We run and service flatbread ovens in neighbourhood bakeries, and we build the equipment that our crews look after. The bakeries can't find people for the hot job of slapping dough onto the hearth. I want a dough sheeter with a robot that does it with a cushion, as a baker does by hand. We'd build 60 a year, for about €16,000 each in parts and labour. Our shop saws, welds, turns, mills and bends. Outside we can get castings, forgings, extrusions, mouldings, gears, heat treatment, plating, sewing and electronics.

One person tips in up to 80 kg of dough. At least 450 loaves an hour must come out, 12 hours a day, 300 days a year. A sheet weighs up to 0.4 kg and is at least 400 x 250 mm, 2 mm thick or less. Our ovens have a turning hearth on screw feet, set anywhere from 930 to 970 mm off the floor. The loading bay is open for 750 mm above the hearth. The middle of the loaf must land at least 350 mm in from the hearth's front edge.

The machine has to go through a 1.1 m shop door, weigh under 900 kg for our tail lift, and be no longer than 2.7 m when idle. The shops have a single-phase 230 V, 16 A socket and nothing else. There's flour everywhere, heat from the oven, and wet cloths at closing time. Whatever touches dough must be food-safe, and nobody filling the machine may reach anything that could pull a hand in. Our crews carry ordinary tools, so motors, bearings and chains should be types that any dealer stocks.

---

**What one loaf asks for**

At 450 loaves an hour each may take 8 s. In that time the machine must roll and cut a sheet, lay it on the cushion, carry it over the hearth, turn it face down and come back. A year brings 450 x 12 x 300 = 1.6 million turns, so the arm is a fatigue job. The dough weighs only 0.4 kg. What costs force is moving the cushion itself.

**Thin dough in a short room**

A flat line of roller stages, at some 400 mm each, would put the machine past 2.7 m. I stack them instead: hopper, two hopper rollers 10 mm apart, then three gauging rollers with nips of 3 and 1.5 mm. The dough falls from one to the next, and the whole machine stays near 2.35 m. The price is a hopper rim 1.7 m up.

One 0.75 kW motor at 35 rpm drives all of it, which is cheaper than a motor for each roller. All gaps must pass the same dough. The rollers turn at about 3.9, 8.8, 17.8 and 35 rpm, so gap times mean speed is 10 x 3.9, 3 x 13.3 and 1.5 x 26.4, all 39 to 40. Gears of 69 and 34 teeth, module 2, also give the 103 mm centres that a 3 mm nip between 100 mm rollers needs. The blade turns once a sheet, while 457 mm of belt goes by. That takes 2.3 s.

**A slope shared by belt and slide**

The sheet leaves the stack low, and the cushion has to pass above the hearth. So a belt 440 mm wide climbs at 15 degrees, from a roller axis at 808 mm to one at 1,159 mm.

An arm that swings about an upright post is simple, but it moves the cushion on an arc, and the sheet has to be laid straight, at belt speed. A level slide at the spindle's height of 1,070 mm would run through the climbing belt. A slide parallel to the belt fits under it and keeps the drop onto the cushion constant. It works over 610 mm, enough for the sheet.

At full reach the turned cushion's middle lies 1,330 mm ahead of the cabinet. With the hearth's edge 950 mm ahead, where the wing nuts under the cushion pass above it, that is 380 mm in.

**Reach axis**

A 1.1 kW brake motor turns a 25-tooth sprocket at 187 rpm: 25 x 15.875 x 187 / 60 = 1.24 m/s, with about 750 N. Arm, cushion and motor rotor act like 74 kg (53 J at 1.2 m/s). The quickest move, 290 mm in 0.5 s, needs 4.6 m/s², so 340 N, and the slope adds about 85 N.

A duplex chain pulls the carriage. It can be opened and closed in place, and any dealer has it. Two size 30 profile rails carry the carriage, and an acetal roller props the arm where it leaves the cabinet.

Beyond the end switches stand buffers that take 82 J each. In such a hit the rotor may pull some 12 kN on the idler, an estimate. Its bracket then sees 12,000 x 29 / 1,167 = 298 MPa in bending and 17 in tension, so it is S355 (yield 355 MPa) where the guide bars and the carriage plate are S235. The pull has to be worked out before release.

**Arm and turn-over**

A motor at the wrist would sit in heat and flour, and its 2.5 kg would hang 1.2 m out. I put the 200 W servo on the arm's tail, inside the cabinet. A 12 mm shaft runs through the arm to a 15:30 bevel pair in a milled aluminium block.

Cushion and spindle weigh about 11 kg. Taken at the cushion's middle, that is 11 x 9.81 x 0.215 = 23 N·m, which is the axis's whole rating, and the dough adds 1. The 30 N·m peak leaves little to accelerate with, so I allow 1.3 s each way where 0.9 s is the aim. The root-mean-square torque over a cycle must be worked out from weighed parts; above 23 N·m the servo must grow.

The arm is a 40 x 30 x 3 tube of 304. The turned cushion's middle lies 1.44 m ahead of the support roller, and bends the tube there by 11 x 9.81 x 1.44 = 155 N·m, or 48 MPa. With holder, block and tube I estimate 71 MPa, every loaf. A weld across the tube there would not last, so the tail is clamped between two plates. The pad is welded only along its last 15 mm, where the tube doesn't bend. The cushion alone makes the arm sag about 10 mm, and the oven's screw feet take that up.

**What touches dough, and what doesn't**

Hopper, the sheeting rollers' shells and the skins are 304, the laying roller is anodised aluminium, the scrapers acetal, the belts food-grade, the blade hardened 420. The cushion's cloth cover comes off for washing, and felt under it keeps heat off the foam. The large side plates behind the skins are painted mild steel, which serves the price.

**Making sixty a year**

Sixty machines don't pay for press tools. Plates and skins are laser-cut and folded, the frame is sawn 40 mm tube, and most rollers are tubes with turned ends pressed in. Only the holder's domed guard is sand cast. Gearmotors, flanged bearings, rails, chains and sprockets are catalogue sizes.

**One socket, one stop circuit**

All drives at their ratings draw 3,400 W, or 14.8 A. That fits 16 A only because the inverters correct their power factor. Doors, lid, hatch and hopper flap have coded switches in one circuit with four stop buttons. It cuts the drives and closes both brakes.

The hopper's nip is 514 mm under its rim, within an arm's reach. A grid with 40 mm holes covers the rim, and its rear half folds open for filling. The servo's cable runs in a drag chain of 75 mm radius, and nothing is wired beyond the arm's tail.

**Building and service**

The frame is welded and set on a trestle. Slide, rollers and belt are built on the bench between two 8 mm plates, slid in from the front and shimmed. Then come arm, cushion, control box and the remaining skins. The robot overhangs its two casters, so it is bolted to the sheeter for good. That saves ballast. The reach gearmotor comes out forward, under the cabinet.

On its casters alone the pair would tip forward, with the arm out, at an estimated 10 degrees, or 7 with the front casters swivelled back. That swivel moves their wheels 44 mm, so 44 mm are worth 3 degrees. Two screwed feet stand 51 mm ahead of the wheels' foremost place and hold the pair to about 13. At the point of tipping each carries half of machine and dough, 4,070 N, and its plate, 60 x 12 mm and welded under the base rail, sees 4,070 x 51 / 1,440 = 144 MPa, where 304 yields at 210. The feet are screwed up only for rolling, with the arm drawn in.

**Check against the brief**

- 450 loaves an hour: 2.4 + 1.8 + 1.3 + 1.3 + 0.5 = 7.3 s gives about 490 by calculation; the turn is to be tested.
- Sheet: 457 mm long, met. The hopper's throat is about 290 mm wide, which should give the 250; width and thickness are to be tested, as dough springs back from the 1.5 mm nip.
- 0.4 kg sheet: only the dough's cling holds it in the turn. To be tested.
- 80 kg of dough: the hopper holds some 110 litres above the deck, and the dough takes about 75; feeding is to be tested. Tipped in by one person: missed until a platform serves the 1.7 m rim.
- Hearth height: met up to 36 mm of sag. The crown comes down to 966 mm less the sag, and the oven's feet, good for 930 to 970, are set to that.
- 350 mm in: met, 1,330 - 950 = 380, if the machine is placed within 30 mm.
- 750 mm open bay: met. The cushion swings up to 656 mm above the lowest hearth.
- 1.1 m door: met, 0.93 m with the coiled mains lead.
- 2.7 m long: met, 2.35 with the filling platform moved away.
- 900 kg: 750 estimated; to be weighed.
- 16 A: 14.8 estimated, with every drive at its rating; the current is to be measured, peaks included.
- Twelve hours a day, 300 days a year: not shown. The lives of arm, bevel pair and acetal roller must be calculated, then tested.
- Flour, heat and wet cloths: skins are stainless and bearings sealed; to be tested.
- Food-safe: the materials above are chosen for it, but the cover's cloth needs a food-grade specification; cleaning between the rollers is to be tested.
- Hands while filling: met at the hopper with the flap shut: the grid's 40 mm holes need 120 mm to the nip and have 514. Opening the flap cuts the drives; that the rollers stop before a hand gets there is to be tested. The sheeter's side covers stay a hazard: they have no switch and open by hand knobs, which must give way to screws that need a tool.
- Stock parts: met for ball bearings, 08B and 10B chains and worm gearmotors; dealers have yet to be asked about the geared servo.
- €16,000: not costed; parts and labour must be priced first. One sheeter motor, painted inner plates and no press tools serve it.

Weak spots that must be cured before release: filling at 1.7 m needs a railed platform with a shelf, where the dough is set down first in portions that one person can lift. Behind the machine it would take more than the 0.35 m that is left of the 2.7, so it must be movable and stand elsewhere when idle. Its height, steps and brakes have to be worked out. The arm's path to the oven is open, so fences with a gate switch in the stop circuit must come with the machine; they add to the price. They would shut in the reset button, main switch and display on the cabinet's front, so these three must move outside, the reset to where one sees the whole fenced space. That place and the fences' line have to be worked out from the room round the ovens. The model still has them on the cabinet's front, and it still lacks the platform and the fences with their gate switch.

design.py (build123d, millimetres) builds the pieces and their assembly, and ends with product, the parts list, where each made piece names the folder of its shop programs. Its other words: bodies: what moves as one, the first standing still; joins: how the copies of a body hold; joints: a tree, each at 0 in the pose drawn; after: joints that move first; holds_by: the pair that keeps a setting, or hand, or load; stops: copies that meet at the end of a range; couples: gears, screws, belts and cables; cables: drawn only; order: each copy with the way it comes from, and how far; show: about six seconds of the product at work; slack: loose by nature, but captive; carries: the load of its use; yearly: how many are made in a year; spec: the ratings, loads, sizes and flows of such a product; drives: what moves each axis; tools: tool points with their payload. Part 1 of 5:

FILE: design.py
"""Cushion robot for flatbread, docked to its dough sheeter.

The machine's frame: x to the right, y backward from the cabinet's face, z up from the floor.
The robot's mechanism rises forward on a slope. There v runs backward and h stands square to
the slope, both from the cabinet's lower front edge.
"""

from collections import defaultdict
from functools import cache
from math import acos, atan, atan2, copysign, cos, degrees, dist, hypot, pi, radians, sin, sqrt, tan

from build123d import *


# ---------------------------------------------------------------- sizes

# The slope
INCLINE, SILL_Z = 15, 630
COS, SIN, TAN = cos(radians(INCLINE)), sin(radians(INCLINE)), tan(radians(INCLINE))
SLOPE = Pos(0, 0, SILL_Z) * Rot(-INCLINE, 0, 0)


def yz(v, h):
    """A place on the slope, in the machine's y and z."""
    return v * COS + h * SIN, SILL_Z - v * SIN + h * COS


def z_at(y, h=0):
    """The height at y of the line that runs h above the cabinet's lower edge."""
    return SILL_Z - y * TAN + h / COS


def v_at(y, h):
    return (y - h * SIN) / COS


def polar(centre, radius, angle):
    return centre[0] + radius * cos(radians(angle)), centre[1] + radius * sin(radians(angle))


# Stock and holes
SKIN, PLATE = 1.5, 8
TUBE, TUBE_FLAT, TUBE_WALL, TUBE_R = 40, 30, 3, 4
HEAD_HOLE = 18  # lets an M10 cap screw into a tube, so that it clamps one wall only
CLEAR = {3: 3.4, 4: 4.5, 5: 5.5, 6: 6.6, 8: 9, 10: 11, 12: 13.5, 16: 17.5}
PITCH = {3: 0.5, 4: 0.7, 5: 0.8, 6: 1, 8: 1.25, 10: 1.5, 12: 1.75, 14: 2, 16: 2}
KEYS = {14: (5, 5, 3), 20: (6, 6, 3.5), 25: (8, 7, 4)}  # DIN 6885: width, height, depth in the shaft
KEY_LENGTHS, LONG_KEY = {14: 20, 20: 20, 25: 28}, 45
RIVET_NUTS, RIVET_GRIP = {4: (6, 10), 5: (7, 11), 6: (9, 14)}, 4  # by thread: hole, length; the thread starts under the grip
THICK_WASHER, SPRING_WASHER, TOOTHED_WASHER, LARGE_WASHER = (8.4, 21, 4), (8.1, 14.8, 2), (6.4, 11, 0.7), (10.5, 30, 2.5)  # bore, outside, thickness
SLEEVE_D, SLEEVE_BORE = 12, 7  # spacers on M5 and M6 screws
COUNTERSINK = 11.4  # ISO 10642 M5
SIDES = (-1, 1)

# Cabinet
HALF, LID_Z, BASE_Y, BASE_Z = 425, 1300, 690, 90
HOUSING_Y, HOUSING_Z, DOCK_Y = 760, 1435, 840
FRAME_OUT = HALF - SKIN
FRAME_X, FRAME_IN = FRAME_OUT - TUBE / 2, FRAME_OUT - TUBE
FRAME_TOP, FRONT_Y, POST_Y = 1265, SKIN + TUBE / 2, DOCK_Y - TUBE / 2
CAP, CAP_T = (65, 72), 20
POST_TOP = HOUSING_Z - SKIN - CAP_T
EYE, EYE_THREAD, EYE_COLLAR = (381, 790), 16, 35  # DIN 580 M16: 700 kg each, 500 on a sling at 45 degrees
DOCK_X, DOCK_ZS, DOCK_ANGLE, DOCK_T, DOCK_HOLE = 304, (150, 1245), 60, 6, 36
CASTER_X, CASTER_Y, WHEEL_D, TRAIL = 396, BASE_Y + SKIN + TUBE / 2 + 2, 75, 22
CASTER_SLEEVE = (20, TUBE - TUBE_WALL + 1)  # within the tube, so that the stem's nut clamps one wall only
FRONT_FOOT, FOOT_PLATE, FOOT_PAD = (225, 640), (60, 12), (50, 15)  # ahead of the casters, against tipping; their plates' width and thickness; their pads' width and height
STRAP_T, RETURN = 5, 14
PILLAR_ZS, HEADER_SCREW, SILL_SCREW = (670, 824, 1033, 1224), (358, 1250), (376, SILL_Z + TUBE_FLAT / 2)
LEFT_PILLAR, RIGHT_PILLAR = ((-291, 1200), (-369, 660)), 295
DISPLAY, DISPLAY_SIZE, DISPLAY_CUT = (349, 1183), (84, 60), (62, 46)
PILLAR_STOP, PILLAR_RESET, MAIN_SWITCH = [(DISPLAY[0], z) for z in (1095, 1050, 995)]  # under the display
MESH_TOP, MESH_D, MESH_ROW, MESH_COLUMN, MESH_FIRST, MESH_COUNT, MESH_ZS = 440, 11, 18.5, 16, 150, (49, 14), (263, 398)
DOOR_Y, DOOR_TOP, DOOR_H, DOOR_DEPTH, DOOR_LAP, DOOR_R = (55, 790), 1240, 28, 12, 20, 30
DOOR_HINGE_ZS, HINGE_D, HINGE_LEAF = (540, 1150), 12, 30
LOCK, LOCK_D, LOCK_FLATS = (118, 920), 19, 16
LID_SEAM, LID_DROP, LID_HINGE_X, LID_KNUCKLE, LID_STOP = 430, 23, 277, 8, (375, 22)
HANDLE_Y, HANDLE_X = 45, 65
HOUSING_SCREW, JUNCTION_SCREWS = (385, 1314), ((-135, 1400), (100, 1400), (-48, 1363))
BELLY_V = (500, 712)  # under the belt drive; in front the underside is open
SWITCH_Y, LID_SWITCH_Y, HATCH_SWITCH_X, GUARD_TAB = 125, 148, 60, (36, 50, 3)  # guard switches
CODED_D, ACTUATOR, CODED_GAP = 18, (20, 5), 3  # their thread, their actuator and the air between them

# Mechanism plates, their outer faces in line with the sheeter's
INNER = 260
OUTER = INNER + PLATE
PLATE_Y, PLATE_H, PLATE_LOW, EAR_V, EAR_H = (35, 843), 590, 184, (112, 870, 936), (60, 106)
SPACER_D, SPACERS = 25, ((FRONT_Y, z_at(FRONT_Y, 300)), (POST_Y, z_at(POST_Y, 250)), (POST_Y, z_at(POST_Y, 540)))
SHIM = (10.2, 25, 2)  # between plate and spacer; its thickness is chosen to suit the welded frame
PLATE_WINDOWS = ((90, 250, 420, 120), (470, 435, 150, 60), (170, 455, 240, 60))  # v, h, length, height
TIE_D, BAR = 25, 20
ROBOT_TIE, SENSOR_BAR = (560, 560), (100, 500)
PLATE_NOTCH = (830, 790, 946)  # room for the sheeter's nose: y, from z, to z
CHAIN_GUARD, CHAIN_GUARD_SCREWS = (330, (6, 230), (1030, 1208)), ((140, 1075), (200, 1045))

# Reach axis
STROKE, END_LEAD, HOME, OVERRUN = (-320, 290), 10, -280, 50  # loading and turning place; the end switches stand so far beyond them, and the buffers so far
REACH = (STROKE[0] - OVERRUN, STROKE[1] + OVERRUN)
BUFFER, BUFFER_STROKE, BUFFER_BASE, BUFFER_H = (40, 33), 16, 5, 137  # profile damper: takes 82 J; carriage, arm and rotor bring 53 J at full speed
GUIDE_XS, GUIDE_RAIL, GUIDE_PITCH = (-200, 140), (28, 26, 870), 80  # profile rail, size 30: width, height, length
GUIDE_BLOCK, GUIDE_HOLES = (60, 120.4, 45), (40, 60)  # HGH30HA: width, length, height on its rail
GUIDE_BAR, GUIDE_BOLT, GUIDE_FRONT = (20, 60), 18, 10
RAIL_H, RAIL_BED, RAIL_SHOULDER, RAIL_BED_BOLTS = 115, (40, 26), 4, (-11, 6)
BED_SEAT, BED_SLOT = (50, 1), (8, 4.5)  # milled in the guide bars for a bed and for its shoulder: width, depth
GUIDE_LOW = RAIL_H - BED_SEAT[1]
GUIDE_H, CARRIAGE_H, CARRIAGE_T, CARRIAGE = GUIDE_LOW + GUIDE_BAR[1] / 2, RAIL_H + GUIDE_BLOCK[2], 10, 130
ANCHOR, ANCHOR_BOLTS = (20, 100, 48), (-35, 0, 35)  # thickness; length and height of the part that meets the buffers
CARRIAGE_V = GUIDE_FRONT + GUIDE_BAR[0] + BUFFER[1] + REACH[1] + ANCHOR[1] / 2
GUIDE_REAR = CARRIAGE_V + ANCHOR[1] / 2 - REACH[0] + BUFFER[1]
TAB, TAB_DROP, SENSING = (30, 45, 3), 3, 2
DUPLEX, SIMPLEX = (15.875, 10.16, 14.7, 9, (-8.3, 8.3)), (12.7, 8.51, 11.8, 7.2, (0,))  # 10B-2, 08B-1: pitch, roller, plate, tooth width, strands
HEAVY = (*DUPLEX[:4], (0,))  # 10B-1
REACH_TEETH, REACH_LINKS, CHAIN_X, CHAIN_H, DRIVE_V = 25, 128, -40, 80, 882
REACH_R = DUPLEX[0] / 2 / sin(pi / REACH_TEETH)
IDLER_V = DRIVE_V - (REACH_LINKS - REACH_TEETH) / 2 * DUPLEX[0]
IDLER_BRACKET, IDLER_BOLT, IDLER_RING, IDLER_GUARD = (70, 80, 10), 18, 44, (162, (-12, 95), 48)
ATTACHMENT, ATTACHMENT_V = (32, 24.5, 16.5, 1.5), 20  # M2 link plates: length, lug and holes from the pins, thickness; their place on the carriage
RUN_X, CHAIN_HALF = CHAIN_X - REACH_R, 17
ANCHOR_X = RUN_X - ATTACHMENT[2]
DRIVE_PLATE_H, DRIVE_PLATE_V, DRIVE_LOBE, DRIVE_SLOT, FRAME_EARTH = SKIN + TUBE, (700, 805), 85, 8, (300, 730)
BIG_FLANGE, SMALL_FLANGE = (142, 115, 106, 10), (85, 60, 62, 8)  # gearmotors: square, spigot, bolt spacing, bolt
SUPPORT_V, SUPPORT_D = 75, 70
RESISTOR, RESISTOR_AT, RESISTOR_SCREWS = (140, 40, 20), (220, 760), 160  # the braking resistor, under the drive plate
# The servo's cable runs in a drag chain, from a tab on the left post to a shelf on the carriage
DRAG, DRAG_R, DRAG_VS, DRAG_SCREWS = (24, 32, 20), 75, (736, 761), 16  # an end bracket's width, length and height; bend; moving and fixed end
SHELF_V, SHELF_T, SHELF_RISE, SHELF_LIP, SHELF_EAR, SHELF_SCREWS, DRAG_TAB_T = (330, 755), 3, 10, 14, 84, 60, 4
SHELF_H = CARRIAGE_H + CARRIAGE_T + SHELF_RISE
DRAG_HS = (SHELF_H + SHELF_T, SHELF_H + SHELF_T + 2 * DRAG_R)

# Arm, holder and turn-over axis
TURN = (0, 180 + INCLINE)
ARM_X, ARM_H, ARM, SPINDLE_V = -315, 137, (40, 30), -900
ARM_TOP, ARM_TAIL = ARM_H + ARM[1] / 2, CARRIAGE_V + CARRIAGE / 2
PAD_W, PAD_LENGTH, PAD_HOLES, CLAMP_T = 80, 54, (52, 28), 12  # the arm's tail is clamped under the carriage
PAD_V = 34  # behind the carriage's middle, where the clamp clears the support roller with the buffer pressed in
BLOCK_X, BLOCK_V, BLOCK_H = (-353, -256), (-42, 96), (105, 165)  # v from the spindle
POCKET_X, POCKET_V, POCKET_R = (-333, -279.5), (-33, 46), 6.5
ARM_NOSE, NOSE_FLANGE_X = SPINDLE_V + BLOCK_V[1] + PLATE, (BLOCK_X[0], -281)
NOSE_SCREWS = [(x, ARM_H + s * 21.5) for x in (-343, -290) for s in SIDES]
NOSE_DOWELS, DOWEL_DEPTH = ((-345, ARM_H), (-288, ARM_H)), 9
DOWEL_SLOT, DOWEL_LEAD = (2, 6.04), 0.5  # the outer dowel's slot in the nose flange: travel, width; the lead-in for both dowels
TRAY_SCREWS, ARM_NUT_X = [(x, SPINDLE_V + 66) for x in (-340, -292)], ARM_X - 10  # rivet nuts in the arm stand beside its shaft
# The turn-over drive, within arm and holder
SERVO, SERVO_SPIGOT, SERVO_RECESS, SERVO_BOLTS, SERVO_SHAFT = 62, 50, 3.5, 70, (14, 35)
SHAFT_D, PIN_D, SLEEVE, SLEEVE_PIN, SLEEVE_SCREW = 12, 4, (22, 52), 10, 38
BEVEL_MODULE, BEVEL_TEETH, BEVEL_FACE = 2, (15, 30), 10
PINION_PIN, SHAFT_END, PINION_SEATS = 39, 23, (50, 86)  # from the spindle's axis
BEARINGS = {"6906": (30, 35.2, 47, 9), "6004": (20, 27, 42, 12), "6201": (12, 18.4, 32, 10)}  # bore, inner ring, outside, width
SEAT_PRESS, SEAT_SHOULDERS = 0.02, {"6906": 43, "6004": 38, "6201": 27}  # N7 seats, and the bores behind them
SPINDLE_D, SPINDLE_X, CLIP = 35, (-357, -231), (19, 1.2)  # DIN 471 groove
CROWN_X, CROWN_BORE, CROWN_HUB, CROWN_SCREW = (ARM_X + 12, ARM_X + 31), 25, 48, 25
CROWN_KEY = CROWN_X[1] - 0.5 - KEY_LENGTHS[CROWN_BORE] / 2
# The holder and its guard
HOLDER_X, HOLDER_V, HOLDER_H, HOLDER_T = (-360, -276), (-970, -475), BLOCK_H[0] - 2, 2
HOLDER_TOP_T, TRAY_TAB, HOLDER_BEVEL = 3, 25, (20, 35)  # the nose's inner lower corner is cut away
HOLDER_GAP = (SPINDLE_V + BLOCK_V[0] - 2, ARM_NOSE + 2)  # where the spindle block and its crank stand a little out of the inner side
GUARD_V, GUARD_H, GUARD_WALL, GUARD_EAR = (-950, -560), (ARM_TOP + HOLDER_TOP_T, 171, 210), 4, (19, 62)
GUARD_SCREWS, TRAY_TAIL_SCREW = [(ARM_NUT_X, GUARD_V[0] - 10), (ARM_NUT_X, GUARD_V[1] + 10)], (ARM_NUT_X, HOLDER_V[1] - TRAY_TAB / 2)

# Cushion. No part of it ahead of the spindle is as far from the axis as the crown is above it, so it turns over clear of the hearth.
CUSHION, CUSHION_NOSE, CLOTH = (440, 600), 85, 1
CUSHION_V = SPINDLE_V - CUSHION_NOSE + CUSHION[1] / 2
FELT, HEM = 5, 20
CUSHION_H, CUSHION_R, CUSHION_FULLNESS = (129, 157, 241), 55, 3.1  # skirt, widest line and crown; the dome is a superellipse
BACKING_H, BACKING_T, STUD_NUT, STUD_LENGTH = CUSHION_H[0] + CLOTH, 3, 5.2, 40
RIB, RIB_VS, RIB_END, RIB_STUDS = (30, 20), (CUSHION_V - 115, CUSHION_V + 115), 170, 300
RIB_H = BACKING_H - STUD_NUT - RIB[1] / 2
CRANK_T, CRANK_R, CRANK_H = 15, 26, (102, 128)

# Belts, duster and head
ROLLER_D, ROLLER_FACE, ROLLER_WALL, PLUG, BELT_T, BELT_W, BELT_TOP = 80, 450, 5, 20, 1.5, 440, 420
CROWNING = (110, 0.5)  # the belt rollers taper toward their ends, which centres the belts: length, fall
ROLLER_H = BELT_TOP - BELT_T - ROLLER_D / 2
NOSE, TAIL = (-630, ROLLER_H), (724, ROLLER_H)
LAYING, LAYING_D, HEAD_BAR = (-572, 304), 60, (-540, 260)
SMALL_UNIT, BIG_UNIT = (20, 28, 24, 71, 55, 9, 17, 8), (25, 34, 36, 99, 68, 16, 27, 14)  # KFL004, UCFL205: bore, ring, length, bolt spacing, width, flange, boss, bolt
RING_SCREWS = {20: (4, 20.5), 25: (5, 31.5)}  # by bore: the set screw in the ring's collar, and its height
SMALL_NECK, BIG_NECK, NECK_PLAY = 27, 33, 8
JOURNAL_R = 1  # at the shoulder of a journal that carries a gear; the chamfer of a UC205 ring clears it
HUBS, HEAD_CHAIN_X, CHAIN_PLANE = {20: 25, 25: 28}, OUTER + 31, 314  # sprockets' lengths, by bore
HUB_START = CHAIN_PLANE - SIMPLEX[3] / 2
DRIVE_END, DRIVE_KEY = 318, OUTER + 38
DUSTER, DUSTER_D, DUSTER_LENGTH, DUSTER_DISC, DUSTER_SLOTS, DUSTER_SLOT, DUSTER_RIB = (70, 1142), 160, 492, (166, 10), 6, 26, 22
DUSTER_COVER = 36  # degrees; it shuts the row of slots through which flour is filled
BELT_MOTOR, BELT_IDLER, BELT_IDLER_TEETH, BELT_IDLER_SLOT = (560, 232), (600, 335), 15, (135, 25)  # the slot's angle and travel
IDLER_BUSH, IDLER_SPACER_D = (10.2, 17, 9), 25
TENSIONER_D, TENSIONER_LENGTH = 60, 54
BEAM, BEAM_H, BEAM_V, BEAM_SCREWS, CHEEK_SCREWS, BED_SCREWS = (30, 40), 406, (-590, 560), (-20, 470), (-440, -540), (-490, 400)
BED_V, BED_DROP, TAKE_UP, LUG, JACK_GAP = (-580, 555), 30, 16, (20, 20, 30), 14
COVER_X, COVER_TOP, COVER_LOW = 326, (-715, -400, 448), (-635, -450, 277)  # front v, rear v, h
COVER_SCREWS, TOE, LINK_PINS, LINK = (-698, -430), 246, ((-712, 400), (-612, 257)), (12, 3)
FLAP_X, FLAP_TOP, FLAP_LEAN, FLAP_FACE, FLAP_RETURN, FLAP_SIDE = 247, -742, 25, 134, 54, 36
BRACKET, BRACKET_T, BRACKET_HOLES = (44, 40), 3, 26
HEAD_GUARD, HEAD_GUARD_SCREWS = ((8, 52), (-632, -453), 269), [(v, 254) for v in (-592, -564)]  # from the cheek, along v, and its top
HEAD_STOP = (-475, 335)  # stop button in the right cover

# Sheeter
SHEETER_Y, SHEETER_BACK, SHEETER_R, DECK_DROP = 846, 1580, 250, 45
SHEETER_LOW, SHEETER_PLATE_TOP, SHEETER_NOTCH, SHEETER_EAR = 100, HOUSING_Z - SKIN, (1000, 220, 720), (833, 812, 926)
SHEETER_PLATE = 15
SHEETER_INNER = OUTER - SHEETER_PLATE
HOPPER_Y, HOPPER_Z, HOPPER_RIM, HOPPER_NECK, HOPPER_LAP = 1270, 1695, (375, 420), (SHEETER_INNER - 1, 270), 28
HOPPER_LIP = 10
GRID, GRID_T, GRID_SEAM, GRID_HINGE_X = (382, 427), 4, 1, 240  # on the hopper's lips: half its width and length; its rear half folds forward
GRID_HOLE, GRID_COLUMN, GRID_ROW, GRID_FIRST, GRID_COUNT = 40, 42, 50, 50, (17, 7)  # ISO 13857: such holes stay 120 or more from the nip
GRID_EAR, GRID_EAR_R = (60, 14, 28), 5  # it lifts that half: width, level part, bent part
GRID_SWITCH_OUT, BACK_GLAND = 30, (310, SHEETER_BACK, 1335)  # how far its guard switch stands out of its tab, and where the cable goes in
THROAT_Z, THROAT = 1370, (72, 1232)
SHEETING_D, FEED_GAP, NIPS = 100, 10, (3, 1.5)  # jack screws set the last nip from 1 to 2
FEED = [(HOPPER_Y + s * (SHEETING_D + FEED_GAP) / 2, 1181) for s in SIDES]
GAUGE = [(HOPPER_Y + (SHEETING_D + NIPS[0]) / 2, 980), (HOPPER_Y - (SHEETING_D + NIPS[0]) / 2, 980), (HOPPER_Y - (SHEETING_D + NIPS[0]) / 2, 980 - SHEETING_D - NIPS[1])]
UNIT_TURNS = (90, 135, 0)  # how the gauging rollers' flanges lie
# Each gauging roller runs twice as fast as the one before, so that all three gaps pass the same dough.
MODULE, GAUGE_TEETH, PINION_TEETH, FEED_TEETH, GEAR_X, GEAR_FACE, GEAR_HUB, BACKLASH = 2, (69, 67), 34, 55, 341, 20, (50, 14), 0.16
GEAR_END, CHAIN_END, CHAIN_KEY, GEAR_KEY = GEAR_X + GEAR_FACE + GEAR_HUB[1] + 1, HUB_START + HUBS[25] + 2, HUB_START + HUBS[25] / 2, GEAR_X + 19
LONG_HUB, LONG_SCREW, MOTOR_TEETH = 48, 40, 25  # the motor's sprockets and the torque limiter
LONG_END, LONG_KEY_X = HUB_START + LONG_HUB + 2, HUB_START + LONG_HUB / 2
OUTFEED = ((864, 868), (1300, 686))  # its nose stands over the robot's tail roller, so the sheet drops from belt to belt
OUTFEED_RISE = degrees(atan2(OUTFEED[0][1] - OUTFEED[1][1], OUTFEED[1][0] - OUTFEED[0][0]))
OUTFEED_SLOT, OUTFEED_SLACK, OUTFEED_SPARE = 23, 30, 4  # the tail's slots lie square to its chain: their angle, and how far they go in and out
CUTTER_R, CUTTER_D, CUTTER_FLAT, BLADE_T, BLADE_SCREWS, BLADE_SLOT = 75, 40, 15, 3, (-180, -60, 60, 180), 3
CUTTER_FACE, CUTTER_END, CUTTER_KEY = ROLLER_FACE / 2 + 10, HUB_START + 25, (HUB_START + 12.5, 20)
CUTTER = polar(OUTFEED[0], ROLLER_D / 2 + BELT_T + CUTTER_R + 0.05, 90 - OUTFEED_RISE)
CUTTER_SWITCH = polar(CUTTER, 55, 0)  # sees the blade's end go by
SHEETER_MOTOR, SHEETER_EARTH = (1400, 431), (1030, 420)
SCRAPER, SCRAPER_RAKE, BAR_SCREW_X = (60, 6), 25, 150
SCRAPER_AIM = polar((SCRAPER[0] - BAR / 2, BAR / 2), SHEETING_D / 2 + 0.1, SCRAPER_RAKE - 90)  # its roller's axis, from its bar
SCRAPERS = ((GAUGE[0], 135, 1), (GAUGE[1], 135, -1), (GAUGE[2], 55, 1), (FEED[0], 225, -1), (FEED[1], 135, 1))  # roller, tilt, the roller's sense
SCRAPER_BARS = [polar(polar(at, -sense * SCRAPER_AIM[0], tilt), -SCRAPER_AIM[1], tilt + 90) for at, tilt, sense in SCRAPERS]
SHEETER_TIES = ((1000, 170), (1280, 170), (1000, 1300))
PANEL_ZS = (1410, 420)
PANEL_Y = SHEETER_BACK - SKIN - BAR / 2
STANDOFF_D, STANDOFFS = 16, ((885, 1310), (1520, 335), (970, 165), (1520, 1310))
SKID_Y, SKID, SKID_BOLTS, SKID_CASTERS = 1118, 424, (-105, 105), (-182, 182)
SHEETER_WINDOWS = ((1060, 290, 200, 290), (900, 1055, 180, 185))  # y, z, length, height
HATCH_X, HATCH_Y, HATCH_T = 265, (765, 965), 12
SIDE_BUTTON, BACK_BUTTON, BUTTON_HOLE = (1100, 1320), (-330, 1250), 22.3  # stop buttons

# Control box behind the right door
BOX_X, BOX_Y, BOX_Z, BOX_T = (OUTER + 15, 426), (170, 740), (745, 1214), 2
BOX_FEET = ((188, 800), (188, 1150), (715, 790), (715, 980))
RAIL_ZS, RAIL_Y, RAIL_SCREWS = (800, 912, 1087), (200, 700), 484  # the drives have 50 free above and below
GLANDS, GLAND_HOLE = [(315 + 13 * (-1) ** k, 268 + 28 * k) for k in range(15)], 20.4
BOARD, BOARD_HOLES, BOARD_TERMINALS = (64, 80, 1.6), [(27 * i, 35 * j) for i in SIDES for j in SIDES], 14
BOX_LID_SCREWS, BOX_LID_LAP, EARTH = (260, 650), 18, (712, 836)
FILTER, FILTER_X = (116, 12, 92), 348  # grille, its height, cut-out
FANS, OUTLETS = [(FILTER_X, BOX_Y[1], z) for z in (905, 1055)], [(FILTER_X, BOX_Y[0], z) for z in (960, 1085)]

# ---------------------------------------------------------------- features

BASE = (Align.CENTER, Align.CENTER, Align.MIN)
ADD, CUT = Mode.ADD, Mode.SUBTRACT
X, Y, Z = Vector(1, 0, 0), Vector(0, 1, 0), Vector(0, 0, 1)


def front_plane(y=0):
    """Sketches in x and z; the normal looks forward."""
    return Plane.XZ.offset(-y)


def outline(points):
    """A polygon; a corner with a third number is rounded by it."""
    with BuildSketch() as sketch:
        Polygon(*[p[:2] for p in points], align=None)
        for p in points:
            if len(p) > 2:
                fillet(sketch.vertices().sort_by_distance((p[0], p[1], 0))[0], p[2])
    return sketch.sketch


def oblong(u0, u1, w0, w1, r=0):
    return [(u, w, r) if r else (u, w) for u, w in ((u0, w0), (u1, w0), (u1, w1), (u0, w1))]


def square_outline(side, r=0):
    return oblong(-side / 2, side / 2, -side / 2, side / 2, r)


def prism(plane, points, depth, mode=ADD):
    extrude(plane * outline(points), amount=depth, dir=plane.z_dir, mode=mode)


def block(x0, x1, y0, y1, z0, z1, mode=ADD):
    with Locations(((x0 + x1) / 2, (y0 + y1) / 2, (z0 + z1) / 2)):
        Box(abs(x1 - x0), abs(y1 - y0), abs(z1 - z0), mode=mode)


def rods(points, way, d, length, mode=ADD):
    with Locations(*[Plane(p, z_dir=way).location for p in points]):
        Cylinder(d / 2, length, align=BASE, mode=mode)


def holes(points, way, d, depth):
    rods(points, way, d, depth, CUT)


def drilled(points, way, d, depth):
    """Blind holes that end in the drill's point."""
    holes(points, way, d, depth)
    with Locations(*[Plane(Vector(p) + way * depth, z_dir=way).location for p in points]):
        Cone(d / 2, 0, 0.3 * d, align=BASE, mode=CUT)


def blind_threads(points, way, d, depth):
    holes(points, way, d, depth)
    drilled(points, way, d - PITCH[d], depth + 3 * PITCH[d])


def countersinks(points, way):
    with Locations(*[Plane(p, z_dir=way).location for p in points]):
        Cone(COUNTERSINK / 2, 0, COUNTERSINK / 2, align=BASE, mode=CUT)


def slots(plane, points, travel, width, depth, angle=0):
    with BuildSketch() as sketch:
        with Locations(*points):
            SlotCenterToCenter(travel, width, rotation=angle)
    extrude(plane * sketch.sketch, amount=depth, dir=plane.z_dir, mode=CUT)


def turned(profile, mode=ADD):
    """Revolves (radius, z) points about z."""
    revolve(Plane.XZ * outline(profile), Axis.Z, mode=mode)


def stepped(start, *steps, lead=1, root=0):
    """A shaft's profile from (diameter, end) steps, with a lead-in chamfer at both ends; root rounds the last shoulder's corner."""
    points, z = [], start
    for d, end in steps:
        points += [(d / 2, z), (d / 2, end)]
        z = end
    if root:
        points[-2] += (root,)
    first, last = points[0][0], points[-1][0]
    return [(0, start), (first - lead, start), (first, start + lead), *points[1:-1], (last, z - lead), (last - lead, z), (0, z)]


def keyseats(d, places, length=None):
    """Closed keyseats toward +x in a shaft along z."""
    width, height, depth = KEYS[d]
    slots(Plane.YZ.offset(d / 2 - depth), [(0, z) for z in places], (length or KEY_LENGTHS[d]) - width, width, height, 90)


def keyed_bore(d, z0, z1):
    width, height, depth = KEYS[d]
    holes([(0, 0, z0)], Z, d, z1 - z0)
    block(0, d / 2 - depth + height + 0.3, -width / 2, width / 2, z0, z1, CUT)


def tube(plane, w, h, start, end, mitres=(0, 0)):
    """A rectangular tube along the plane's normal; a mitre moves its end with the plane's y."""
    spare = h * any(mitres)
    prism(plane.offset(start - spare), oblong(-w / 2, w / 2, -h / 2, h / 2, TUBE_R), end - start + 2 * spare)
    prism(plane.offset(start - spare), oblong(TUBE_WALL - w / 2, w / 2 - TUBE_WALL, TUBE_WALL - h / 2, h / 2 - TUBE_WALL, TUBE_R - TUBE_WALL), end - start + 2 * spare, CUT)
    if spare:
        for at, mitre, keep in zip((start, end), mitres, (Keep.TOP, Keep.BOTTOM)):
            split(bisect_by=Plane(plane.origin + plane.z_dir * at, z_dir=plane.z_dir - plane.y_dir * tan(radians(mitre))), keep=keep)


def flange(plane, a, b, angle, length, t=SKIN, r=None, shape=None):
    """Bends a flange on the edge a-b of a sheet that lies on the plane, left of that edge. A positive angle folds
    toward the plane's normal. Gives the flange's plane: x from b toward a, y away from the bend."""
    r = r or t
    a, b = plane.from_local_coords((*a, 0)), plane.from_local_coords((*b, 0))
    along = (b - a).normalized()
    out = along.cross(plane.z_dir)
    pivot = Axis(a + plane.z_dir * (t + r if angle > 0 else -r), along * (-1 if angle > 0 else 1))
    width = (b - a).length
    revolve(Plane(a, x_dir=along, z_dir=out) * outline(oblong(0, width, 0, -t if out.cross(along).dot(plane.z_dir) < 0 else t)), pivot, abs(angle))
    swung = lambda way: way.rotate(Axis((0, 0, 0), pivot.direction), abs(angle))
    leg = Plane(pivot.position + swung(b - pivot.position), x_dir=-along, z_dir=swung(plane.z_dir))
    if length or shape:
        prism(leg, shape or oblong(0, width, 0, length), t)
    return leg


def inset(points, by):
    """The corners of a counter-clockwise polygon whose edges have moved inward."""
    corners = []
    for p, q, s in zip([points[-1], *points], points, [*points[1:], points[0]]):
        m, n = (Z.cross(Vector(b) - Vector(a)).normalized() for a, b in ((p, q), (q, s)))
        corners.append(tuple(Vector(q) + (m + n) * (by / (1 + m.dot(n))))[:2])
    return corners


def pan(plane, points, depth, t=SKIN, last_r=0):
    """A folded pan within the counter-clockwise outline; its last corner may be rounded."""
    corners = [Vector(p) for p in inset(points, 2 * t)]
    prism(plane, [tuple(p)[:2] + (last_r,) * (last_r > 0 and p is corners[-1]) for p in corners], t)
    for k in range(len(corners)):
        before, a, b = corners[k - 1], corners[k], corners[(k + 1) % len(corners)]
        way, sharp = (b - a).normalized(), max(depth / tan(radians((before - a).get_angle(b - a))), 0)  # room for the punch at a sharp corner
        start, end = (t / 2 + last_r * (p is corners[-1]) for p in (a, b))
        flange(plane, tuple(a + way * (start + sharp))[:2], tuple(b - way * end)[:2], 90, depth - 2 * t, t)


def square(spacing, centre=(0, 0)):
    w, h = spacing if isinstance(spacing, tuple) else (spacing, spacing)
    return [(centre[0] + i * w / 2, centre[1] + j * h / 2) for i in SIDES for j in SIDES]


def flat(points, z=0):
    return [(*p, z) for p in points]


def across(points, x=0):
    return [(x, *p) for p in points]


def unit_bolts(unit, at, turn):
    return [polar(at, s * unit[3] / 2, turn) for s in SIDES]


def unit_seats(unit, neck, seats, t=PLATE):
    """In a side plate: the hole for a roller's neck and two threads for its flanged bearing."""
    holes(across([at for at, _ in seats]), X, neck + NECK_PLAY, t)
    holes(across([p for at, turn in seats for p in unit_bolts(unit, at, turn)]), X, unit[7], t)


def flange_bolts(pattern, at, turn=0):
    return [polar(at, pattern[2] / sqrt(2), turn + 45 + 90 * k) for k in range(4)]


def involute(radius, teeth, module, thinning, addendum=1):
    """Five (radius, half angle) points up the flank of a 20 degree tooth, from its root."""
    base, inv = radius * cos(radians(20)), lambda a: tan(a) - a
    half = lambda r: (pi * module / 2 - thinning) / 2 / radius + inv(radians(20)) - inv(acos(min(base / r, 1)))
    root, tip = radius - 1.25 * module, radius + addendum * module
    low = max(root + 0.2 * module, base)
    return [(root, half(low)), *((r, half(r)) for r in (low + (tip - low) * k / 3 for k in range(4)))]


def pitch_radius(chain, teeth):
    return chain[0] / 2 / sin(pi / teeth)


def tangents(wheels):
    """For circles in counter-clockwise order: the angle at which a taut loop leaves each for the next. One outside the loop has a negative radius."""
    return [degrees(atan2(b[1] - a[1], b[0] - a[0]) - acos((ra - rb) / dist(a, b))) for (a, ra), (b, rb) in zip(wheels, [*wheels[1:], wheels[0]])]


def tensioner(chain, sprockets, run, along, travel):
    """Place, slot's angle and travel of the shoe that leans on a chain from outside, so far along the run that leaves a sprocket."""
    wheels = [(at, pitch_radius(chain, teeth)) for at, teeth in sprockets]
    angle, away = tangents(wheels)[run], chain[2] / 2 + TENSIONER_D / 2 + 0.05
    a, b = (Vector(polar(at, r + away, angle)) for at, r in (wheels[run], wheels[(run + 1) % len(wheels)]))
    return tuple(a + (b - a) * along)[:2], angle + 180, travel


def tensioner_slots(seats, t):
    for at, angle, travel in seats:
        slots(Plane.YZ, [polar(at, travel / 2, angle)], travel, CLEAR[10], t, angle)


def caster_holes(points):
    holes(flat(points, -TUBE / 2), Z, CLEAR[12], TUBE_WALL)
    holes(flat(points, TUBE / 2), -Z, CASTER_SLEEVE[0], TUBE_WALL)


def lead_in(points, way, d, size=0.5):
    with Locations(*[Plane(p, z_dir=way).location for p in points]):
        Cone(d / 2 + size, d / 2, size, align=BASE, mode=CUT)


def path(runs):
    """Edges from runs of two points (a line) or three (an arc)."""
    return [Edge.make_line(*run) if len(run) == 2 else Edge.make_three_point_arc(*run) for run in runs]


def toothed(teeth, runs):
    """A wheel's face, from the runs of one pitch."""
    return Face(Wire([edge.rotate(Axis.Z, 360 * k / teeth) for k in range(teeth) for edge in path(runs)]))

# ---------------------------------------------------------------- the robot's frame
# Posts and panels keep the machine's heights, so that they share their hole patterns.


@cache
def make_front_post():
    with BuildPart() as post:
        tube(Plane.XY, TUBE, TUBE, z_at(FRONT_Y, SKIN), FRAME_TOP, (-INCLINE, 0))
        holes([(0, -TUBE / 2, z) for z in PILLAR_ZS], Y, RIVET_NUTS[5][0], TUBE_WALL)  # on the tube's middle
    return post.part


@cache
def make_tall_post():
    with BuildPart() as post:
        tube(Plane.XY, TUBE, TUBE, BASE_Z, POST_TOP)
    return post.part


@cache
def make_top_rail():
    with BuildPart() as rail:
        tube(Plane.ZX, TUBE, TUBE, SKIN + TUBE, DOCK_Y - TUBE)
    return rail.part


@cache
def make_bottom_rail():
    middle = SKIN + TUBE / 2
    with BuildPart() as rail:
        tube(Plane((0, 0, 0), x_dir=-X, z_dir=Y), TUBE, TUBE, v_at(SKIN + TUBE, middle), v_at(DOCK_Y - TUBE, middle), (-INCLINE, -INCLINE))
    return rail.part


@cache
def make_foot_rail():
    with BuildPart() as rail:
        tube(Plane.ZX, TUBE, TUBE, BASE_Y + SKIN + TUBE, DOCK_Y - TUBE)
    return rail.part


@cache
def make_sill():
    with BuildPart() as sill:
        tube(Plane.YZ, TUBE, TUBE_FLAT, -FRAME_IN, FRAME_IN)
        holes([(s * SILL_SCREW[0], -TUBE / 2, 0) for s in SIDES], Y, RIVET_NUTS[5][0], TUBE_WALL)
    return sill.part


@cache
def make_header():
    with BuildPart() as header:
        tube(Plane.YZ, TUBE, TUBE_FLAT, -FRAME_IN, FRAME_IN)
        holes([(s * HEADER_SCREW[0], -TUBE / 2, 0) for s in SIDES], Y, RIVET_NUTS[5][0], TUBE_WALL)
    return header.part


@cache
def make_dock_rail():
    with BuildPart() as rail:
        tube(Plane.YZ, TUBE, TUBE, -FRAME_IN, FRAME_IN)
        holes([(s * DOCK_X, -TUBE / 2, 0) for s in SIDES], Y, HEAD_HOLE, TUBE_WALL)
        holes([(s * DOCK_X, TUBE / 2, 0) for s in SIDES], -Y, CLEAR[10], TUBE_WALL)
    return rail.part


@cache
def make_crown_rail():
    with BuildPart() as rail:
        tube(Plane.YZ, TUBE, TUBE, -FRAME_IN, FRAME_IN)
        holes([(0, 0, TUBE / 2)], -Z, RIVET_NUTS[6][0], TUBE_WALL)
    return rail.part


@cache
def make_base_rail():
    with BuildPart() as rail:
        tube(Plane.YZ, TUBE, TUBE, -FRAME_OUT, FRAME_OUT)
        caster_holes([(s * CASTER_X, CASTER_Y - BASE_Y - SKIN - TUBE / 2) for s in SIDES])
    return rail.part


@cache
def make_caster_sleeve():
    with BuildPart() as sleeve:
        turned(stepped(0, (CASTER_SLEEVE[0] - 0.2, CASTER_SLEEVE[1]), lead=0.5))
        Hole(CLEAR[12] / 2)
    return sleeve.part


@cache
def make_foot_strap():
    y = BASE_Y + SKIN
    with BuildPart() as strap:
        prism(Plane.YZ.offset(-TUBE / 2), [(0, BASE_Z + TUBE), (STRAP_T, BASE_Z + TUBE), (STRAP_T, z_at(y + STRAP_T, SKIN)), (0, z_at(y, SKIN))], TUBE)
        holes([(0, 0, z) for z in MESH_ZS], Y, 5, STRAP_T)
    return strap.part


@cache
def make_foot_plate():
    """Welded under the base rail; a front foot is screwed up into it."""
    (w, t), y = FOOT_PLATE, FRONT_FOOT[1]
    front, back = y - 22, BASE_Y + SKIN + TUBE
    with BuildPart() as plate:
        prism(Plane.XY, [(-w / 2, front, 10), (w / 2, front, 10), (w / 2, back), (-w / 2, back)], t)
        holes([(0, y, 0)], Z, 12, t)
    return plate.part


@cache
def make_post_cap():
    """Takes a lifting eye; turned over for the other side."""
    with BuildPart() as cap:
        prism(Plane.XY.offset(-CAP_T / 2), oblong(-CAP[0], 0, -CAP[1], 0, 4), CAP_T)
        holes([(EYE[0] - FRAME_OUT, EYE[1] - DOCK_Y, -CAP_T / 2)], Z, EYE_THREAD, CAP_T)
    return cap.part


@cache
def make_plate_spacer():
    with BuildPart() as spacer:
        Cylinder(SPACER_D / 2, FRAME_IN - OUTER - SHIM[2], align=BASE)
        blind_threads([(0, 0, 0)], Z, 10, 20)
    return spacer.part


def sensor_tab(w, length, t, d):
    with BuildPart() as tab:
        prism(Plane.XY, [(-w / 2, 0), (w / 2, 0), (w / 2, length, 5), (-w / 2, length, 5)], t)
        holes([(0, length - w / 2, 0)], Z, d, t)
    return tab.part


@cache
def make_switch_tab():
    return sensor_tab(*TAB, 12)


@cache
def make_guard_tab():
    return sensor_tab(*GUARD_TAB, CODED_D)


SERVO_PLUG = (-SERVO / 2 - 14, 0, -170)
DRAG_X = ARM_X + SERVO_PLUG[0]


@cache
def make_drag_chain_tab():
    with BuildPart() as tab:
        prism(Plane.XY, [(-FRAME_IN, -DRAG[1] / 2), (DRAG_X + DRAG[0] / 2, -DRAG[1] / 2, 3), (DRAG_X + DRAG[0] / 2, DRAG[1] / 2, 3), (-FRAME_IN, DRAG[1] / 2)], DRAG_TAB_T)
        holes([(DRAG_X, s * DRAG_SCREWS / 2, 0) for s in SIDES], Z, 4, DRAG_TAB_T)
    return tab.part


RESISTOR_HOLES = [(RESISTOR_AT[0] + s * RESISTOR_SCREWS / 2, RESISTOR_AT[1]) for s in SIDES]


@cache
def make_drive_plate():
    """Carries the reach gearmotor in slots, which tension the duplex chain."""
    (v0, v1), x = DRIVE_PLATE_V, FRAME_X + 10
    left, right, back = CHAIN_X - DRIVE_LOBE, CHAIN_X + DRIVE_LOBE, DRIVE_V + DRIVE_LOBE
    with BuildPart() as plate:
        prism(Plane.XY, [(-x, v0, 5), (x, v0, 5), (x, v1, 5), (right, v1, 20), (right, back, 20), (left, back, 20), (left, v1, 20), (-x, v1, 5)], PLATE)
        slots(Plane.XY, [(CHAIN_X, DRIVE_V)], DRIVE_SLOT, BIG_FLANGE[1] + 0.5, PLATE, 90)
        slots(Plane.XY, square(BIG_FLANGE[2], (CHAIN_X, DRIVE_V)), DRIVE_SLOT, CLEAR[10], PLATE, 90)
        holes(flat([FRAME_EARTH]), Z, 6, PLATE)
        holes(flat(RESISTOR_HOLES), Z, 5, PLATE)
    return plate.part


# ---------------------------------------------------------------- the robot's skins

DOOR_OUTLINE = [(DOOR_Y[0], z_at(DOOR_Y[0], DOOR_H)), (DOOR_Y[1], z_at(DOOR_Y[1], DOOR_H)), (DOOR_Y[1], DOOR_TOP), (DOOR_Y[0], DOOR_TOP)]


@cache
def make_side_panel():
    front, base, step, top = RETURN + 0.5, BASE_Y + SKIN, HOUSING_Y + SKIN, HOUSING_Z - SKIN
    with BuildPart() as panel:
        prism(Plane.YZ, [(front, z_at(front)), (base, z_at(base)), (base, BASE_Z), (DOCK_Y, BASE_Z), (DOCK_Y, top), (step, top, 2), (step, LID_Z - SKIN), (front, LID_Z - SKIN)], SKIN)
        prism(Plane.YZ, [(*p, 15) for p in inset(DOOR_OUTLINE, DOOR_LAP)], SKIN, CUT)
    return panel.part


@cache
def make_belly_panel():
    with BuildPart() as panel:
        prism(Plane.XY, oblong(-FRAME_OUT + 4, FRAME_OUT - 4, *BELLY_V), SKIN)
    return panel.part


@cache
def make_left_pillar():
    """Tapers downward, to let the arm out."""
    x, face = 2 * SKIN - HALF, front_plane(SKIN)
    with BuildPart() as pillar:
        prism(face, [(x, SILL_Z), (LEFT_PILLAR[1][0], SILL_Z), LEFT_PILLAR[1], LEFT_PILLAR[0], (LEFT_PILLAR[0][0], FRAME_TOP), (x, FRAME_TOP)], SKIN)
        flange(face, (x, FRAME_TOP), (x, SILL_Z), -90, RETURN - 2 * SKIN)
        holes([*[(-FRAME_X, 0, z) for z in PILLAR_ZS], *[(-x, 0, z) for x, z in (HEADER_SCREW, SILL_SCREW)]], Y, CLEAR[5], SKIN)
    return pillar.part


@cache
def make_right_pillar():
    x, face = HALF - 2 * SKIN, front_plane(SKIN)
    with BuildPart() as pillar:
        prism(face, oblong(RIGHT_PILLAR, x, SILL_Z, FRAME_TOP), SKIN)
        flange(face, (x, SILL_Z), (x, FRAME_TOP), -90, RETURN - 2 * SKIN)
        holes([*[(FRAME_X, 0, z) for z in PILLAR_ZS], *[(x, 0, z) for x, z in (HEADER_SCREW, SILL_SCREW)]], Y, CLEAR[5], SKIN)
        holes([(x, 0, z) for x, z in (PILLAR_STOP, PILLAR_RESET, MAIN_SWITCH)], Y, BUTTON_HOLE, SKIN)
        prism(face, oblong(DISPLAY[0] - DISPLAY_CUT[0] / 2, DISPLAY[0] + DISPLAY_CUT[0] / 2, DISPLAY[1] - DISPLAY_CUT[1] / 2, DISPLAY[1] + DISPLAY_CUT[1] / 2), SKIN, CUT)
    return pillar.part


@cache
def make_perforated_panel():
    columns, rows = MESH_COUNT
    with BuildPart() as panel:
        mesh = [((i - (columns - 1) / 2) * MESH_COLUMN, MESH_FIRST + (j + i % 2 / 2) * MESH_ROW) for i in range(columns) for j in range(rows)]
        rings = [Wire.make_circle(MESH_D / 2, Plane((*p, 0))) for p in mesh]
        rings += [Wire.make_circle(CLEAR[5] / 2, Plane((s * FRAME_X, z, 0))) for s in SIDES for z in MESH_ZS]
        extrude(front_plane(SKIN) * Face(outline(oblong(-HALF, HALF, BASE_Z, MESH_TOP)).wire(), rings), amount=SKIN, dir=-Y, clean=False)
    return panel.part


@cache
def make_top_panel():
    front, lip = LID_SEAM + 1, HOUSING_SCREW[0] + 25
    with BuildPart() as panel:
        prism(Plane.XY, oblong(-HALF, HALF, front, HOUSING_Y), SKIN)
        flange(Plane.XY, (HALF, front), (HALF, HOUSING_Y), -90, LID_DROP - 2 * SKIN)
        flange(Plane.XY, (-HALF, HOUSING_Y), (-HALF, front), -90, LID_DROP - 2 * SKIN)
        flange(Plane.XY, (lip, HOUSING_Y), (-lip, HOUSING_Y), 90, LID_DROP)
        holes([(s * HOUSING_SCREW[0], HOUSING_Y, HOUSING_SCREW[1] - LID_Z + SKIN) for s in SIDES], Y, CLEAR[5], 2 * SKIN)
    return panel.part


@cache
def make_lid():
    back = LID_SEAM - 1
    with BuildPart() as lid:
        prism(Plane.XY, oblong(-HALF, HALF, SKIN, back), SKIN)
        flange(Plane.XY, (HALF, SKIN + 0.5), (HALF, back), -90, LID_DROP - 2 * SKIN)
        flange(Plane.XY, (-HALF, back), (-HALF, SKIN + 0.5), -90, LID_DROP - 2 * SKIN)
        flange(Plane.XY, (0.5 - HALF, SKIN), (HALF - 0.5, SKIN), -90, LID_DROP - 2 * SKIN)
        holes([(s * x, y, 0) for s in SIDES for x, y in ((HANDLE_X, HANDLE_Y), LID_STOP)], Z, CLEAR[5], SKIN)
    return lid.part


@cache
def make_raised_housing():
    face, top = front_plane(HOUSING_Y + SKIN), HOUSING_Z - 2 * SKIN
    with BuildPart() as housing:
        prism(face, oblong(-HALF, HALF, LID_Z + SKIN, top), SKIN)
        flange(face, (HALF, top), (-HALF, top), -90, DOCK_Y - HOUSING_Y - 2 * SKIN)
        holes([(x, HOUSING_Y, z) for x, z in (*JUNCTION_SCREWS, *[(s * HOUSING_SCREW[0], HOUSING_SCREW[1]) for s in SIDES])], Y, CLEAR[5], SKIN)
        holes([(s * EYE[0], EYE[1], HOUSING_Z) for s in SIDES], -Z, EYE_COLLAR + 2, SKIN)
        holes([(0, POST_Y, HOUSING_Z)], -Z, CLEAR[12], SKIN)
    return housing.part


def door(side):
    """A shallow pan; its outer face is x = 0."""
    with BuildPart() as leaf:
        pan(Plane.YZ, DOOR_OUTLINE, DOOR_DEPTH, last_r=DOOR_R)
        with BuildSketch(Plane.YZ):
            with Locations(LOCK):
                Circle(LOCK_D / 2 + 0.1)
                Rectangle(LOCK_FLATS + 0.2, 2 * LOCK_D, mode=Mode.INTERSECT)
        extrude(amount=SKIN, mode=CUT)
        if side > 0:
            mirror(about=Plane.YZ, mode=Mode.REPLACE)
    return leaf.part


@cache
def make_left_door():
    return door(-1)


@cache
def make_right_door():
    return door(1)


# ---------------------------------------------------------------- mechanism plates and the reach axis

GUIDE_VS = (GUIDE_FRONT + GUIDE_BAR[0] / 2, GUIDE_REAR + GUIDE_BAR[0] / 2)
GUIDE_BOLTS = [yz(v, GUIDE_H + s * GUIDE_BOLT) for v in GUIDE_VS for s in SIDES]
SUPPORT = yz(SUPPORT_V, ARM_H - ARM[1] / 2 - SUPPORT_D / 2)
ROBOT_UNITS = ((yz(*TAIL), 90 - INCLINE), (DUSTER, 90))
BELT_WHEELS = ((yz(*BELT_MOTOR), 17), (yz(*BELT_IDLER), -BELT_IDLER_TEETH), (yz(*TAIL), 17), (DUSTER, 25))  # the idler bends the slack run back round the motor's sprocket

@cache
def make_mechanism_plate():
    """One for each side. The carriage passes between the two ears that hold the guide bars."""
    (y0, y1), (ear_y, ear_z), low = PLATE_Y, SPACERS[0], CARRIAGE_H - 10
    front, rear, (notch, z0, z1) = GUIDE_FRONT + GUIDE_BAR[0] + 1, GUIDE_REAR - 1, PLATE_NOTCH
    with BuildPart() as plate:
        prism(Plane.YZ, [
            (*yz(0, EAR_H[0]), 10), (*yz(EAR_V[0], EAR_H[0]), 10), (*yz(EAR_V[0], low), 10), (*yz(front, low), 4), (*yz(front, PLATE_LOW), 4),
            (*yz(rear, PLATE_LOW), 4), (*yz(rear, low), 4), (*yz(EAR_V[1], low), 10), (*yz(EAR_V[1], EAR_H[1]), 10), (*yz(EAR_V[2], EAR_H[1]), 5),
            (*yz(EAR_V[2], PLATE_LOW + 40), 10), (y1, z_at(y1, PLATE_LOW + 85), 10), (y1, z0, 5), (notch, z0, 5), (notch, z1, 5), (y1, z1, 5), (y1, z_at(y1, PLATE_H), 10), (y0, z_at(y0, PLATE_H), 10),
            (y0, ear_z + 40, 10), (ear_y - 16, ear_z + 15, 10), (ear_y - 16, ear_z - 15, 10), (y0, ear_z - 40, 10), (y0, z_at(y0, y0 / SIN), 10)], PLATE)
        for v, h, length, height in PLATE_WINDOWS:
            prism(Plane.YZ, [(*yz(*p), 25) for p in oblong(v, v + length, h, h + height)], PLATE, CUT)
        unit_seats(SMALL_UNIT, SMALL_NECK, ROBOT_UNITS)
        holes(across([yz(*BELT_MOTOR)]), X, SMALL_FLANGE[1] + 0.3, PLATE)
        holes(across([*GUIDE_BOLTS, yz(*SENSOR_BAR), *flange_bolts(SMALL_FLANGE, yz(*BELT_MOTOR), -INCLINE)]), X, CLEAR[8], PLATE)
        holes(across([*SPACERS, yz(*ROBOT_TIE), SUPPORT]), X, CLEAR[10], PLATE)
        slots(Plane.YZ, [yz(v, BEAM_H) for v in BEAM_SCREWS], TAKE_UP, CLEAR[8], PLATE, -INCLINE)
        tensioner_slots([(yz(*BELT_IDLER), *BELT_IDLER_SLOT)], PLATE)
        holes(across([*BOX_FEET, *CHAIN_GUARD_SCREWS]), X, 6, PLATE)
    return plate.part


@cache
def make_chain_guard():
    """Keeps fingers out of the duster's sprocket, behind the left pillar. Its outer face is x = 0."""
    x, (y0, y1), (z0, z1) = CHAIN_GUARD
    front, top, depth = y0 + 2 * SKIN, z1 - 2 * SKIN, x - OUTER - 2 * SKIN - 1
    with BuildPart() as guard:
        prism(Plane.YZ, [(front, z0), (y1, z0, 10), (y1, top), (front, top)], SKIN)
        flange(Plane.YZ, (y1, top), (front + 1, top), 90, depth)
        flange(Plane.YZ, (front, top - 1), (front, z0), 90, depth)
        holes(across(CHAIN_GUARD_SCREWS), X, CLEAR[6], SKIN)
    return guard.part


@cache
def make_guard_spacer():
    return screw_spacer(CHAIN_GUARD[0] - SKIN - OUTER)


def guide_bar(front):
    """Along x; the rail beds hang under it, on seats that are milled in one set-up."""
    (t, h), inward = GUIDE_BAR, Y if front else -Y
    seat, shoulder = BED_SEAT[1] - h / 2, GUIDE_RAIL[0] / 2
    with BuildPart() as bar:
        Box(2 * INNER, t, h)
        for x in GUIDE_XS:
            block(x - BED_SEAT[0] / 2, x + BED_SEAT[0] / 2, -t, t, -h, seat, CUT)
            block(x + shoulder, x + shoulder + BED_SLOT[0], -t, t, -h, seat + BED_SLOT[1], CUT)
            blind_threads([(x + aside, 0, seat) for aside in RAIL_BED_BOLTS], Z, 8, 18)
        for s in SIDES:
            blind_threads([(s * INNER, 0, k * GUIDE_BOLT) for k in SIDES], X * -s, 8, 16)
        holes([Vector(ANCHOR_X, 0, BUFFER_H - GUIDE_H) + inward * (t / 2)], -inward, 8, t)
        if front:
            blind_threads([(CHAIN_X + s * IDLER_BOLT, 0, -h / 2) for s in SIDES], Z, 8, 18)
    return bar.part


@cache
def make_front_guide_bar():
    return guide_bar(front=True)


@cache
def make_rear_guide_bar():
    return guide_bar(front=False)


GUIDE_V = sum(GUIDE_VS) / 2
GUIDE_SCREWS = [(k - GUIDE_RAIL[2] // GUIDE_PITCH / 2) * GUIDE_PITCH for k in range(GUIDE_RAIL[2] // GUIDE_PITCH + 1)]


@cache
def make_rail_bed():
    """The milled seat and shoulder of a profile rail; its origin is the middle of the seat."""
    (w, t), half = RAIL_BED, GUIDE_V - GUIDE_FRONT
    with BuildPart() as bed:
        block(-w / 2, w / 2, -half, half, -t, RAIL_SHOULDER)
        block(-w, GUIDE_RAIL[0] / 2, -half, half, 0, RAIL_SHOULDER, CUT)
        blind_threads([(0, v, 0) for v in GUIDE_SCREWS], -Z, 8, 14)
        holes([(x, v - GUIDE_V, 0) for x in RAIL_BED_BOLTS for v in GUIDE_VS], -Z, CLEAR[8], t)
    return bed.part


CARRIAGE_BOLTS, CLAMP_SCREWS = [p for x in GUIDE_XS for p in square(GUIDE_HOLES, (x, 0))], square(PAD_HOLES, (ARM_X, PAD_V))
ANCHOR_HOLES, SHELF_HOLES = [(ANCHOR_X, v) for v in ANCHOR_BOLTS], [(ARM_X, s * SHELF_SCREWS / 2) for s in SIDES]
ATTACHMENT_HOLES, ATTACHMENT_TOP = [ATTACHMENT_V + s * DUPLEX[0] / 2 for s in SIDES], CHAIN_H + CHAIN_HALF + ATTACHMENT[3]


@cache
def make_carriage_plate():
    with BuildPart() as plate:
        prism(Plane.XY, oblong(ARM_X - PAD_W / 2 - 4, GUIDE_XS[1] + GUIDE_BLOCK[0] / 2 + 2, -CARRIAGE / 2, CARRIAGE / 2, 5), CARRIAGE_T)
        prism(Plane.XY, oblong(RUN_X + 45, GUIDE_XS[1] - 60, -30, 30, 25), CARRIAGE_T, CUT)
        holes(flat([*CARRIAGE_BOLTS, *ANCHOR_HOLES]), Z, CLEAR[8], CARRIAGE_T)
        holes(flat(CLAMP_SCREWS), Z, CLEAR[6], CARRIAGE_T)
        holes(flat(SHELF_HOLES), Z, 6, CARRIAGE_T)
    return plate.part


@cache
def make_chain_anchor():
    """Hangs under the carriage. Its foot is screwed to the chain's attachment link, and its ends meet the buffers."""
    (t, length, high), foot = ANCHOR, ATTACHMENT_TOP - CARRIAGE_H
    half, toe = length / 2, 2 * ATTACHMENT_V - length / 2 + 10
    with BuildPart() as anchor:
        prism(Plane.YZ.offset(-t / 2), [(-half, 0), (-half, -high, 3), (toe, -high, 5), (toe, foot), (half, foot, 3), (half, 0)], t)
        blind_threads([(0, v, 0) for v in ANCHOR_BOLTS], -Z, 8, 18)
        blind_threads([(0, v, foot) for v in ATTACHMENT_HOLES], Z, 5, 16)
    return anchor.part


@cache
def make_attachment_spacer():
    return screw_spacer(2 * CHAIN_HALF)


@cache
def make_drag_chain_shelf():
    """The drag chain's lower run lies on it. Its ear stands on the carriage, at y = 0."""
    (v0, v1), ear = [v - CARRIAGE_V for v in SHELF_V], SHELF_EAR / 2
    left, right = DRAG_X - DRAG[0] / 2, DRAG_X + DRAG[0] / 2 + 2
    with BuildPart() as shelf:
        prism(Plane.XY, [(left, v0), (right, v0, 5), (right, -ear, 10), (ARM_X + 12, -ear, 8), (ARM_X + 12, ear, 8), (right, ear, 10), (right, v1, 5), (left, v1)], SHELF_T)
        flange(Plane.XY, (left, v1), (left, v0), 90, SHELF_LIP, SHELF_T)
        holes(flat(SHELF_HOLES), Z, CLEAR[6], SHELF_T)
        holes([(DRAG_X, DRAG_VS[0] - CARRIAGE_V + s * DRAG_SCREWS / 2, 0) for s in SIDES], Z, 4, SHELF_T)
    return shelf.part


@cache
def make_shelf_spacer():
    return screw_spacer(SHELF_RISE)


@cache
def make_idler_bracket():
    w, length, t = IDLER_BRACKET
    with BuildPart() as bracket:
        prism(Plane.XY, [(-w / 2, GUIDE_FRONT - 2, 5), (w / 2, GUIDE_FRONT - 2, 5), (w / 2, GUIDE_FRONT + length, 25), (-w / 2, GUIDE_FRONT + length, 25)], t)
        holes([(s * IDLER_BOLT, GUIDE_VS[0], 0) for s in SIDES], Z, CLEAR[8], t)
        holes([(0, IDLER_V, 0)], Z, CLEAR[16], t)
    return bracket.part


@cache
def make_idler_guard():
    """A hood over the nips of the reach chain; its top lies under z = 0."""
    w, (v0, v1), deep = IDLER_GUARD
    top, x, front = Plane.XY.offset(-SKIN), w / 2 - 2 * SKIN, v0 + 2 * SKIN
    with BuildPart() as guard:
        prism(top, oblong(-x, x, front, v1), SKIN)
        for a, b in (((-x, v1), (-x, front + 1)), ((1 - x, front), (x - 1, front)), ((x, front + 1), (x, v1))):
            flange(top, a, b, -90, deep - 2 * SKIN)
        holes([(s * IDLER_BOLT, GUIDE_VS[0], 0) for s in SIDES], -Z, CLEAR[8], SKIN)
        holes([(0, IDLER_V, 0)], -Z, 28, SKIN)
    return guard.part


@cache
def make_support_roller():
    r, w, bore = SUPPORT_D / 2, ARM[0], 10.1
    with BuildPart() as roller:
        turned([(bore, 0), (r - 2, 0), (r, 2), (r, w - 2), (r - 2, w), (bore, w)])
    return roller.part


SUPPORT_STEP = -ARM_X - ARM[0] / 2 - OUTER - 0.3


@cache
def make_support_bush():
    with BuildPart() as bush:
        turned(stepped(0, (28, SUPPORT_STEP), (20, SUPPORT_STEP + ARM[0] + 0.6), lead=0.5))
        Hole(CLEAR[10] / 2)
    return bush.part


def end_tapped(length, thread):
    for s in SIDES:
        blind_threads([(s * length / 2, 0, 0)], X * -s, thread, 2 * thread)


def tie_bar(half):
    with BuildPart() as bar:
        rods([(-half, 0, 0)], X, TIE_D, 2 * half)
        end_tapped(2 * half, 10)
    return bar.part


@cache
def make_tie_bar():
    return tie_bar(INNER)


@cache
def make_sheeter_tie_bar():
    return tie_bar(SHEETER_INNER)


@cache
def make_sensor_bar():
    with BuildPart() as bar:
        Box(2 * INNER, BAR, BAR)
        end_tapped(2 * INNER, 8)
        Hole(12 / 2)
    return bar.part


@cache
def make_square_bar():
    """Carries a scraper, or the sheeter's back panel."""
    with BuildPart() as bar:
        Box(2 * SHEETER_INNER, BAR, BAR)
        end_tapped(2 * SHEETER_INNER, 8)
        holes([(s * BAR_SCREW_X, 0, BAR / 2) for s in SIDES], -Z, 5, BAR)
    return bar.part


@cache
def make_chain_tensioner():
    """A round shoe: pushed along its slot it takes up a chain's slack, and it is turned as it wears."""
    with BuildPart() as shoe:
        turned(stepped(0, (TENSIONER_D, TENSIONER_LENGTH)))
        Hole(CLEAR[10] / 2)
    return shoe.part


IDLER_SPACER = CHAIN_PLANE - IDLER_BUSH[2] / 2 - OUTER


@cache
def make_idler_spacer():
    """Its nose bears on the inner ring of the belt chain's idler."""
    with BuildPart() as spacer:
        turned(stepped(0, (IDLER_SPACER_D, IDLER_SPACER - 3), (IDLER_BUSH[1] - 1, IDLER_SPACER), lead=0.5))
        Hole(CLEAR[10] / 2)
    return spacer.part
